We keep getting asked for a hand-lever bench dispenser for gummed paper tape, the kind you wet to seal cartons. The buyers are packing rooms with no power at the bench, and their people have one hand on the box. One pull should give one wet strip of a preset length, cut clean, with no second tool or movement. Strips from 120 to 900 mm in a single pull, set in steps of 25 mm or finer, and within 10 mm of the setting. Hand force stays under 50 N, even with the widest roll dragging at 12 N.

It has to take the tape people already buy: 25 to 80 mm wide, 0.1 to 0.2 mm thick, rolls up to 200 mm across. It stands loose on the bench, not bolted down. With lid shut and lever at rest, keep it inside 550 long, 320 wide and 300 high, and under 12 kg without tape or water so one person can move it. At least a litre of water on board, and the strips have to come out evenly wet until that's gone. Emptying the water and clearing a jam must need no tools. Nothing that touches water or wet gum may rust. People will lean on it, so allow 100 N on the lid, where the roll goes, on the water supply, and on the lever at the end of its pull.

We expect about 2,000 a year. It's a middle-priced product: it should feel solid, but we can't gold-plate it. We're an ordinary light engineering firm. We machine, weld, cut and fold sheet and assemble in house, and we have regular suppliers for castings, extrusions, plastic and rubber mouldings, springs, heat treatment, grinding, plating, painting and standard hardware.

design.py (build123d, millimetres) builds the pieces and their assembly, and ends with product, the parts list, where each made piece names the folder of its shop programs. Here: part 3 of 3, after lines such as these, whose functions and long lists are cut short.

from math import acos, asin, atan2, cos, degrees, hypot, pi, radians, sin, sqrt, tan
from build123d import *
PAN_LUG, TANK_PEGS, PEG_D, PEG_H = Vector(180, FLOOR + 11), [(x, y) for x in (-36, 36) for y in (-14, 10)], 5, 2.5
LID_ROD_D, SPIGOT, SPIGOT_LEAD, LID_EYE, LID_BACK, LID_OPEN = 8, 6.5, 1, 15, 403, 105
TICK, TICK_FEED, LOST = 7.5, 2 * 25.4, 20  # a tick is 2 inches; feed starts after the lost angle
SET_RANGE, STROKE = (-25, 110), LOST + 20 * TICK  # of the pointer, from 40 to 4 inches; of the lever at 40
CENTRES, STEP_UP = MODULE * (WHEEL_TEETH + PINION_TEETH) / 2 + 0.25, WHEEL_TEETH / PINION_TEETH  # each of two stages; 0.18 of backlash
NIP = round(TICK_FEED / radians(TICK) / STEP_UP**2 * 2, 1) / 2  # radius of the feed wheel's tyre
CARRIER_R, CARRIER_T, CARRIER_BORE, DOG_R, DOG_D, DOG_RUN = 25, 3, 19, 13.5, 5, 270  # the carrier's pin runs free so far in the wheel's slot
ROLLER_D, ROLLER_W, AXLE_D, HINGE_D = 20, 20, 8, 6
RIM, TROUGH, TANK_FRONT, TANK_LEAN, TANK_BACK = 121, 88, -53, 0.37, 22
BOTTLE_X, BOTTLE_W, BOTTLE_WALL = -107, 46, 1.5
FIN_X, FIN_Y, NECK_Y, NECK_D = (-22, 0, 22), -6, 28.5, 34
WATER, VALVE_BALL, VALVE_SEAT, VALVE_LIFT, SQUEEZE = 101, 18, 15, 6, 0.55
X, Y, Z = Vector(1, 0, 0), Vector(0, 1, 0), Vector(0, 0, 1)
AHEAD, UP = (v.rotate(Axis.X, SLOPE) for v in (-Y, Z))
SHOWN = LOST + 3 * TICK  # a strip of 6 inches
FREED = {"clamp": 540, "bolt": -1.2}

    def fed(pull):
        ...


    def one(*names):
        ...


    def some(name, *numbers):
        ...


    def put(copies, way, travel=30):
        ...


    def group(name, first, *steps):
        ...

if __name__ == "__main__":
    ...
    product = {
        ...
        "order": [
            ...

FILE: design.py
            # a spanner on the shaft's square winds the return spring; the locking pin stays in until the lever is on, and goes in before it comes off
            put(["@shaft"], X, 170), put(["Rod clip-5"], Z), put(one("Idler gear"), X, 110), put(["Rod clip-6"], Z), put(one("Drive gear"), X, 90),
            # channel and cutter
            group("bridge", "Bridge", put(some("Channel stud", 1, 2), -UP), put(["Bridge nut-1"], -X), put(["Bridge nut-2"], X)),
            put(["@bridge"], UP), put(["Bridge screw-2", *some("Bridge pin", 3, 4)], -X),
            put(one("Fixed blade"), UP), put(one("Lower channel"), UP), put(some("Channel nut", 1, 2), UP), put(["Cross rod-1"], X, 160), put(["Rod screw-3"], -X),
            group("blade", "Blade holder", put(one("Moving blade"), AHEAD), put(some("Blade screw", 1, 2), AHEAD), put(some("Blade nut", 1, 2), -AHEAD)),
            group("rocker", "Rocker", put(["Small bush-1"], X), put(["Small bush-2"], -X), put(["Roller-1"], UP), put(one("Roller axle"), -X, 100), put(["Roller-2"], -X),
                  put(some("Axle clip", 1, 2, 3, 4), UP), put(one("Blade spring"), AHEAD), put(["@blade"], AHEAD), put(one("Hinge pin"), X, 105), put(some("Hinge clip", 1, 2), UP)),
            put(["@rocker"], UP, 80), put(["Cross rod-2"], X, 160), put(["Rod screw-4"], -X), put(some("Rod clip", 1, 2), Z, 14),
            put(one("Upper channel"), -AHEAD, 170),
            # well and lid
            put(some("Roll guide", 1, 2), Z, 130), put(some("Lid rod", 1, 2), X), put(some("Lid screw", 1, 2), -X),
            group("lid", "Lid", put(some("Lid cheek", 1, 2), -Y - Z)), put(["@lid"], X, 160),
            group("top roller", "Top roller", put(["Cross rod-3"], X, 130), put(some("Rod clip", 3, 4), Z)),
            {"put": ["@top roller"], "path": [[0, -15, -15], [160, 0, 0]]}, put(["Top screw-2"], -X),
            # the right side, dial and lever
            group("right side", "Right plate", put(["Main bush-1"], -X), put(some("Foot", 1, 2), -Z), put(one("Post washer", "Rating plate"), X),
                  put(one("Bumper post"), X), put(one("Backing plate"), -X), put(one("Post nut"), -X),
                  put(one("Dial ring"), X, 60), put(some("Ring screw", 1, 2, 3, 4), X), put(some("Ring nut", 1, 2, 3, 4), -X), put(one("Scale"), Z - Y)),
            put(["@right side"], X, 70), put([*some("Rear screw", 1, 2), *some("Rod screw", 1, 2), *one("Idler screw", "Top screw", "Bridge screw"), *some("Bridge pin", 1, 2)], X),
            put(one("Rocker spring"), Z, 15), put(one("Bumper"), X, 40), put(one("Bumper screw"), X),
            group("disc", "Setting disc", put(one("Clamp shoe"), -X), put(one("Clamp bolt"), -X, 55)), put(["@disc"], X, 50),
            put(one("Lever"), X, 45), put(one("Lever washer"), X), put(one("Lever nut"), X), group("knob", "Star knob", put(one("Knob insert"), -X)), put(["@knob"], X),
            # wetting
            group("tank rod", "Tank rod", put(some("Tank clip", 1, 2), Z, 12)), {"put": ["@tank rod"], "path": [[0, 0, -4.25], [0, -20, 0]]},
            {"put": one("Tank"), "path": [[0, 0, PEG_H + 0.5], [0, -65, 0]], "aside": {copy: [0, 0, 8] for copy in ("Tank rod-1", *some("Tank clip", 1, 2))}},
            put(one("Brush"), Z - Y * TANK_LEAN, 80),
            group("presser", "Pressure plate", put(one("Weight nut"), -Z), put(one("Weight"), Z), put(one("Thumb screw"), Z)),
            {"put": ["@presser"], "path": [[0, 0, 12], [0, -70, 0]]},
            group("valve", "Valve plug", put(one("Valve ball"), Z)), group("bottle", "Bottle", put(["@valve"], -Z)), put(["@bottle"], Z, 45),
            # the user drops the roll in under the open lid, and threads only its end
            *[{"put": [copy], "in_place": "threaded"} for copy in one("Tape roll", "Tape leader", "Tape strip")],
        ],
        "spec": {
            "size": [470, 290, 265], "grams": 9800,
            "work": [{"drive": "pull", "by": "arm", "out": "feed", "travel": degrees(20 * TICK_FEED / NIP), "newtons": 12 * NIP}],  # 40 inches against the 12 N of the widest roll
            "loads": [{"joint": "pull", "newtons": 100}, {"on": "Lid-1", "newtons": 100, "way": -Z, "at": [0, 200, 230.6]},
                      {"on": "Tank-1", "newtons": 100, "way": -Z, "at": [0, TANK_FRONT + 1, RIM]}, {"on": "Basket-1", "newtons": 100, "way": -Z}],
            "flows": [{"of": "water", "bar": 0.015, "in": [BOTTLE_X, NECK_Y, 135], "out": [BOTTLE_X + 3.5, NECK_Y + 3.5, WATER + 0.5], "bore": 4,
                       "open": {"valve": 0}, "shut": {"bottle": 45, "valve": -VALVE_LIFT}}],
        },

        "show": [
            {"move": FREED, "seconds": 0.3}, {"move": {"length": SET_RANGE[0] + STROKE - SHOWN}, "seconds": 0.9}, {"move": {"clamp": 0, "bolt": 0}, "seconds": 0.3},
            {"move": {"lid": -LID_OPEN}, "seconds": 0.9},
            {"move": {"pull": DOG_RUN / STEP_UP**2, "lost motion": -DOG_RUN}, "seconds": 0.7, "steady": True},
            {"move": {"pull": SHOWN, "tape": fed(SHOWN), "strip": fed(SHOWN), "pinch roller": -degrees(2 * fed(SHOWN) / ROLLER_D)}, "seconds": 1.1, "steady": True},
            {"move": {"pull": 0, "lost motion": 0, "freewheel": degrees(fed(SHOWN) / NIP)}, "seconds": 0.9},
            {"move": {"lid": 0}, "seconds": 0.9},
        ],
    }
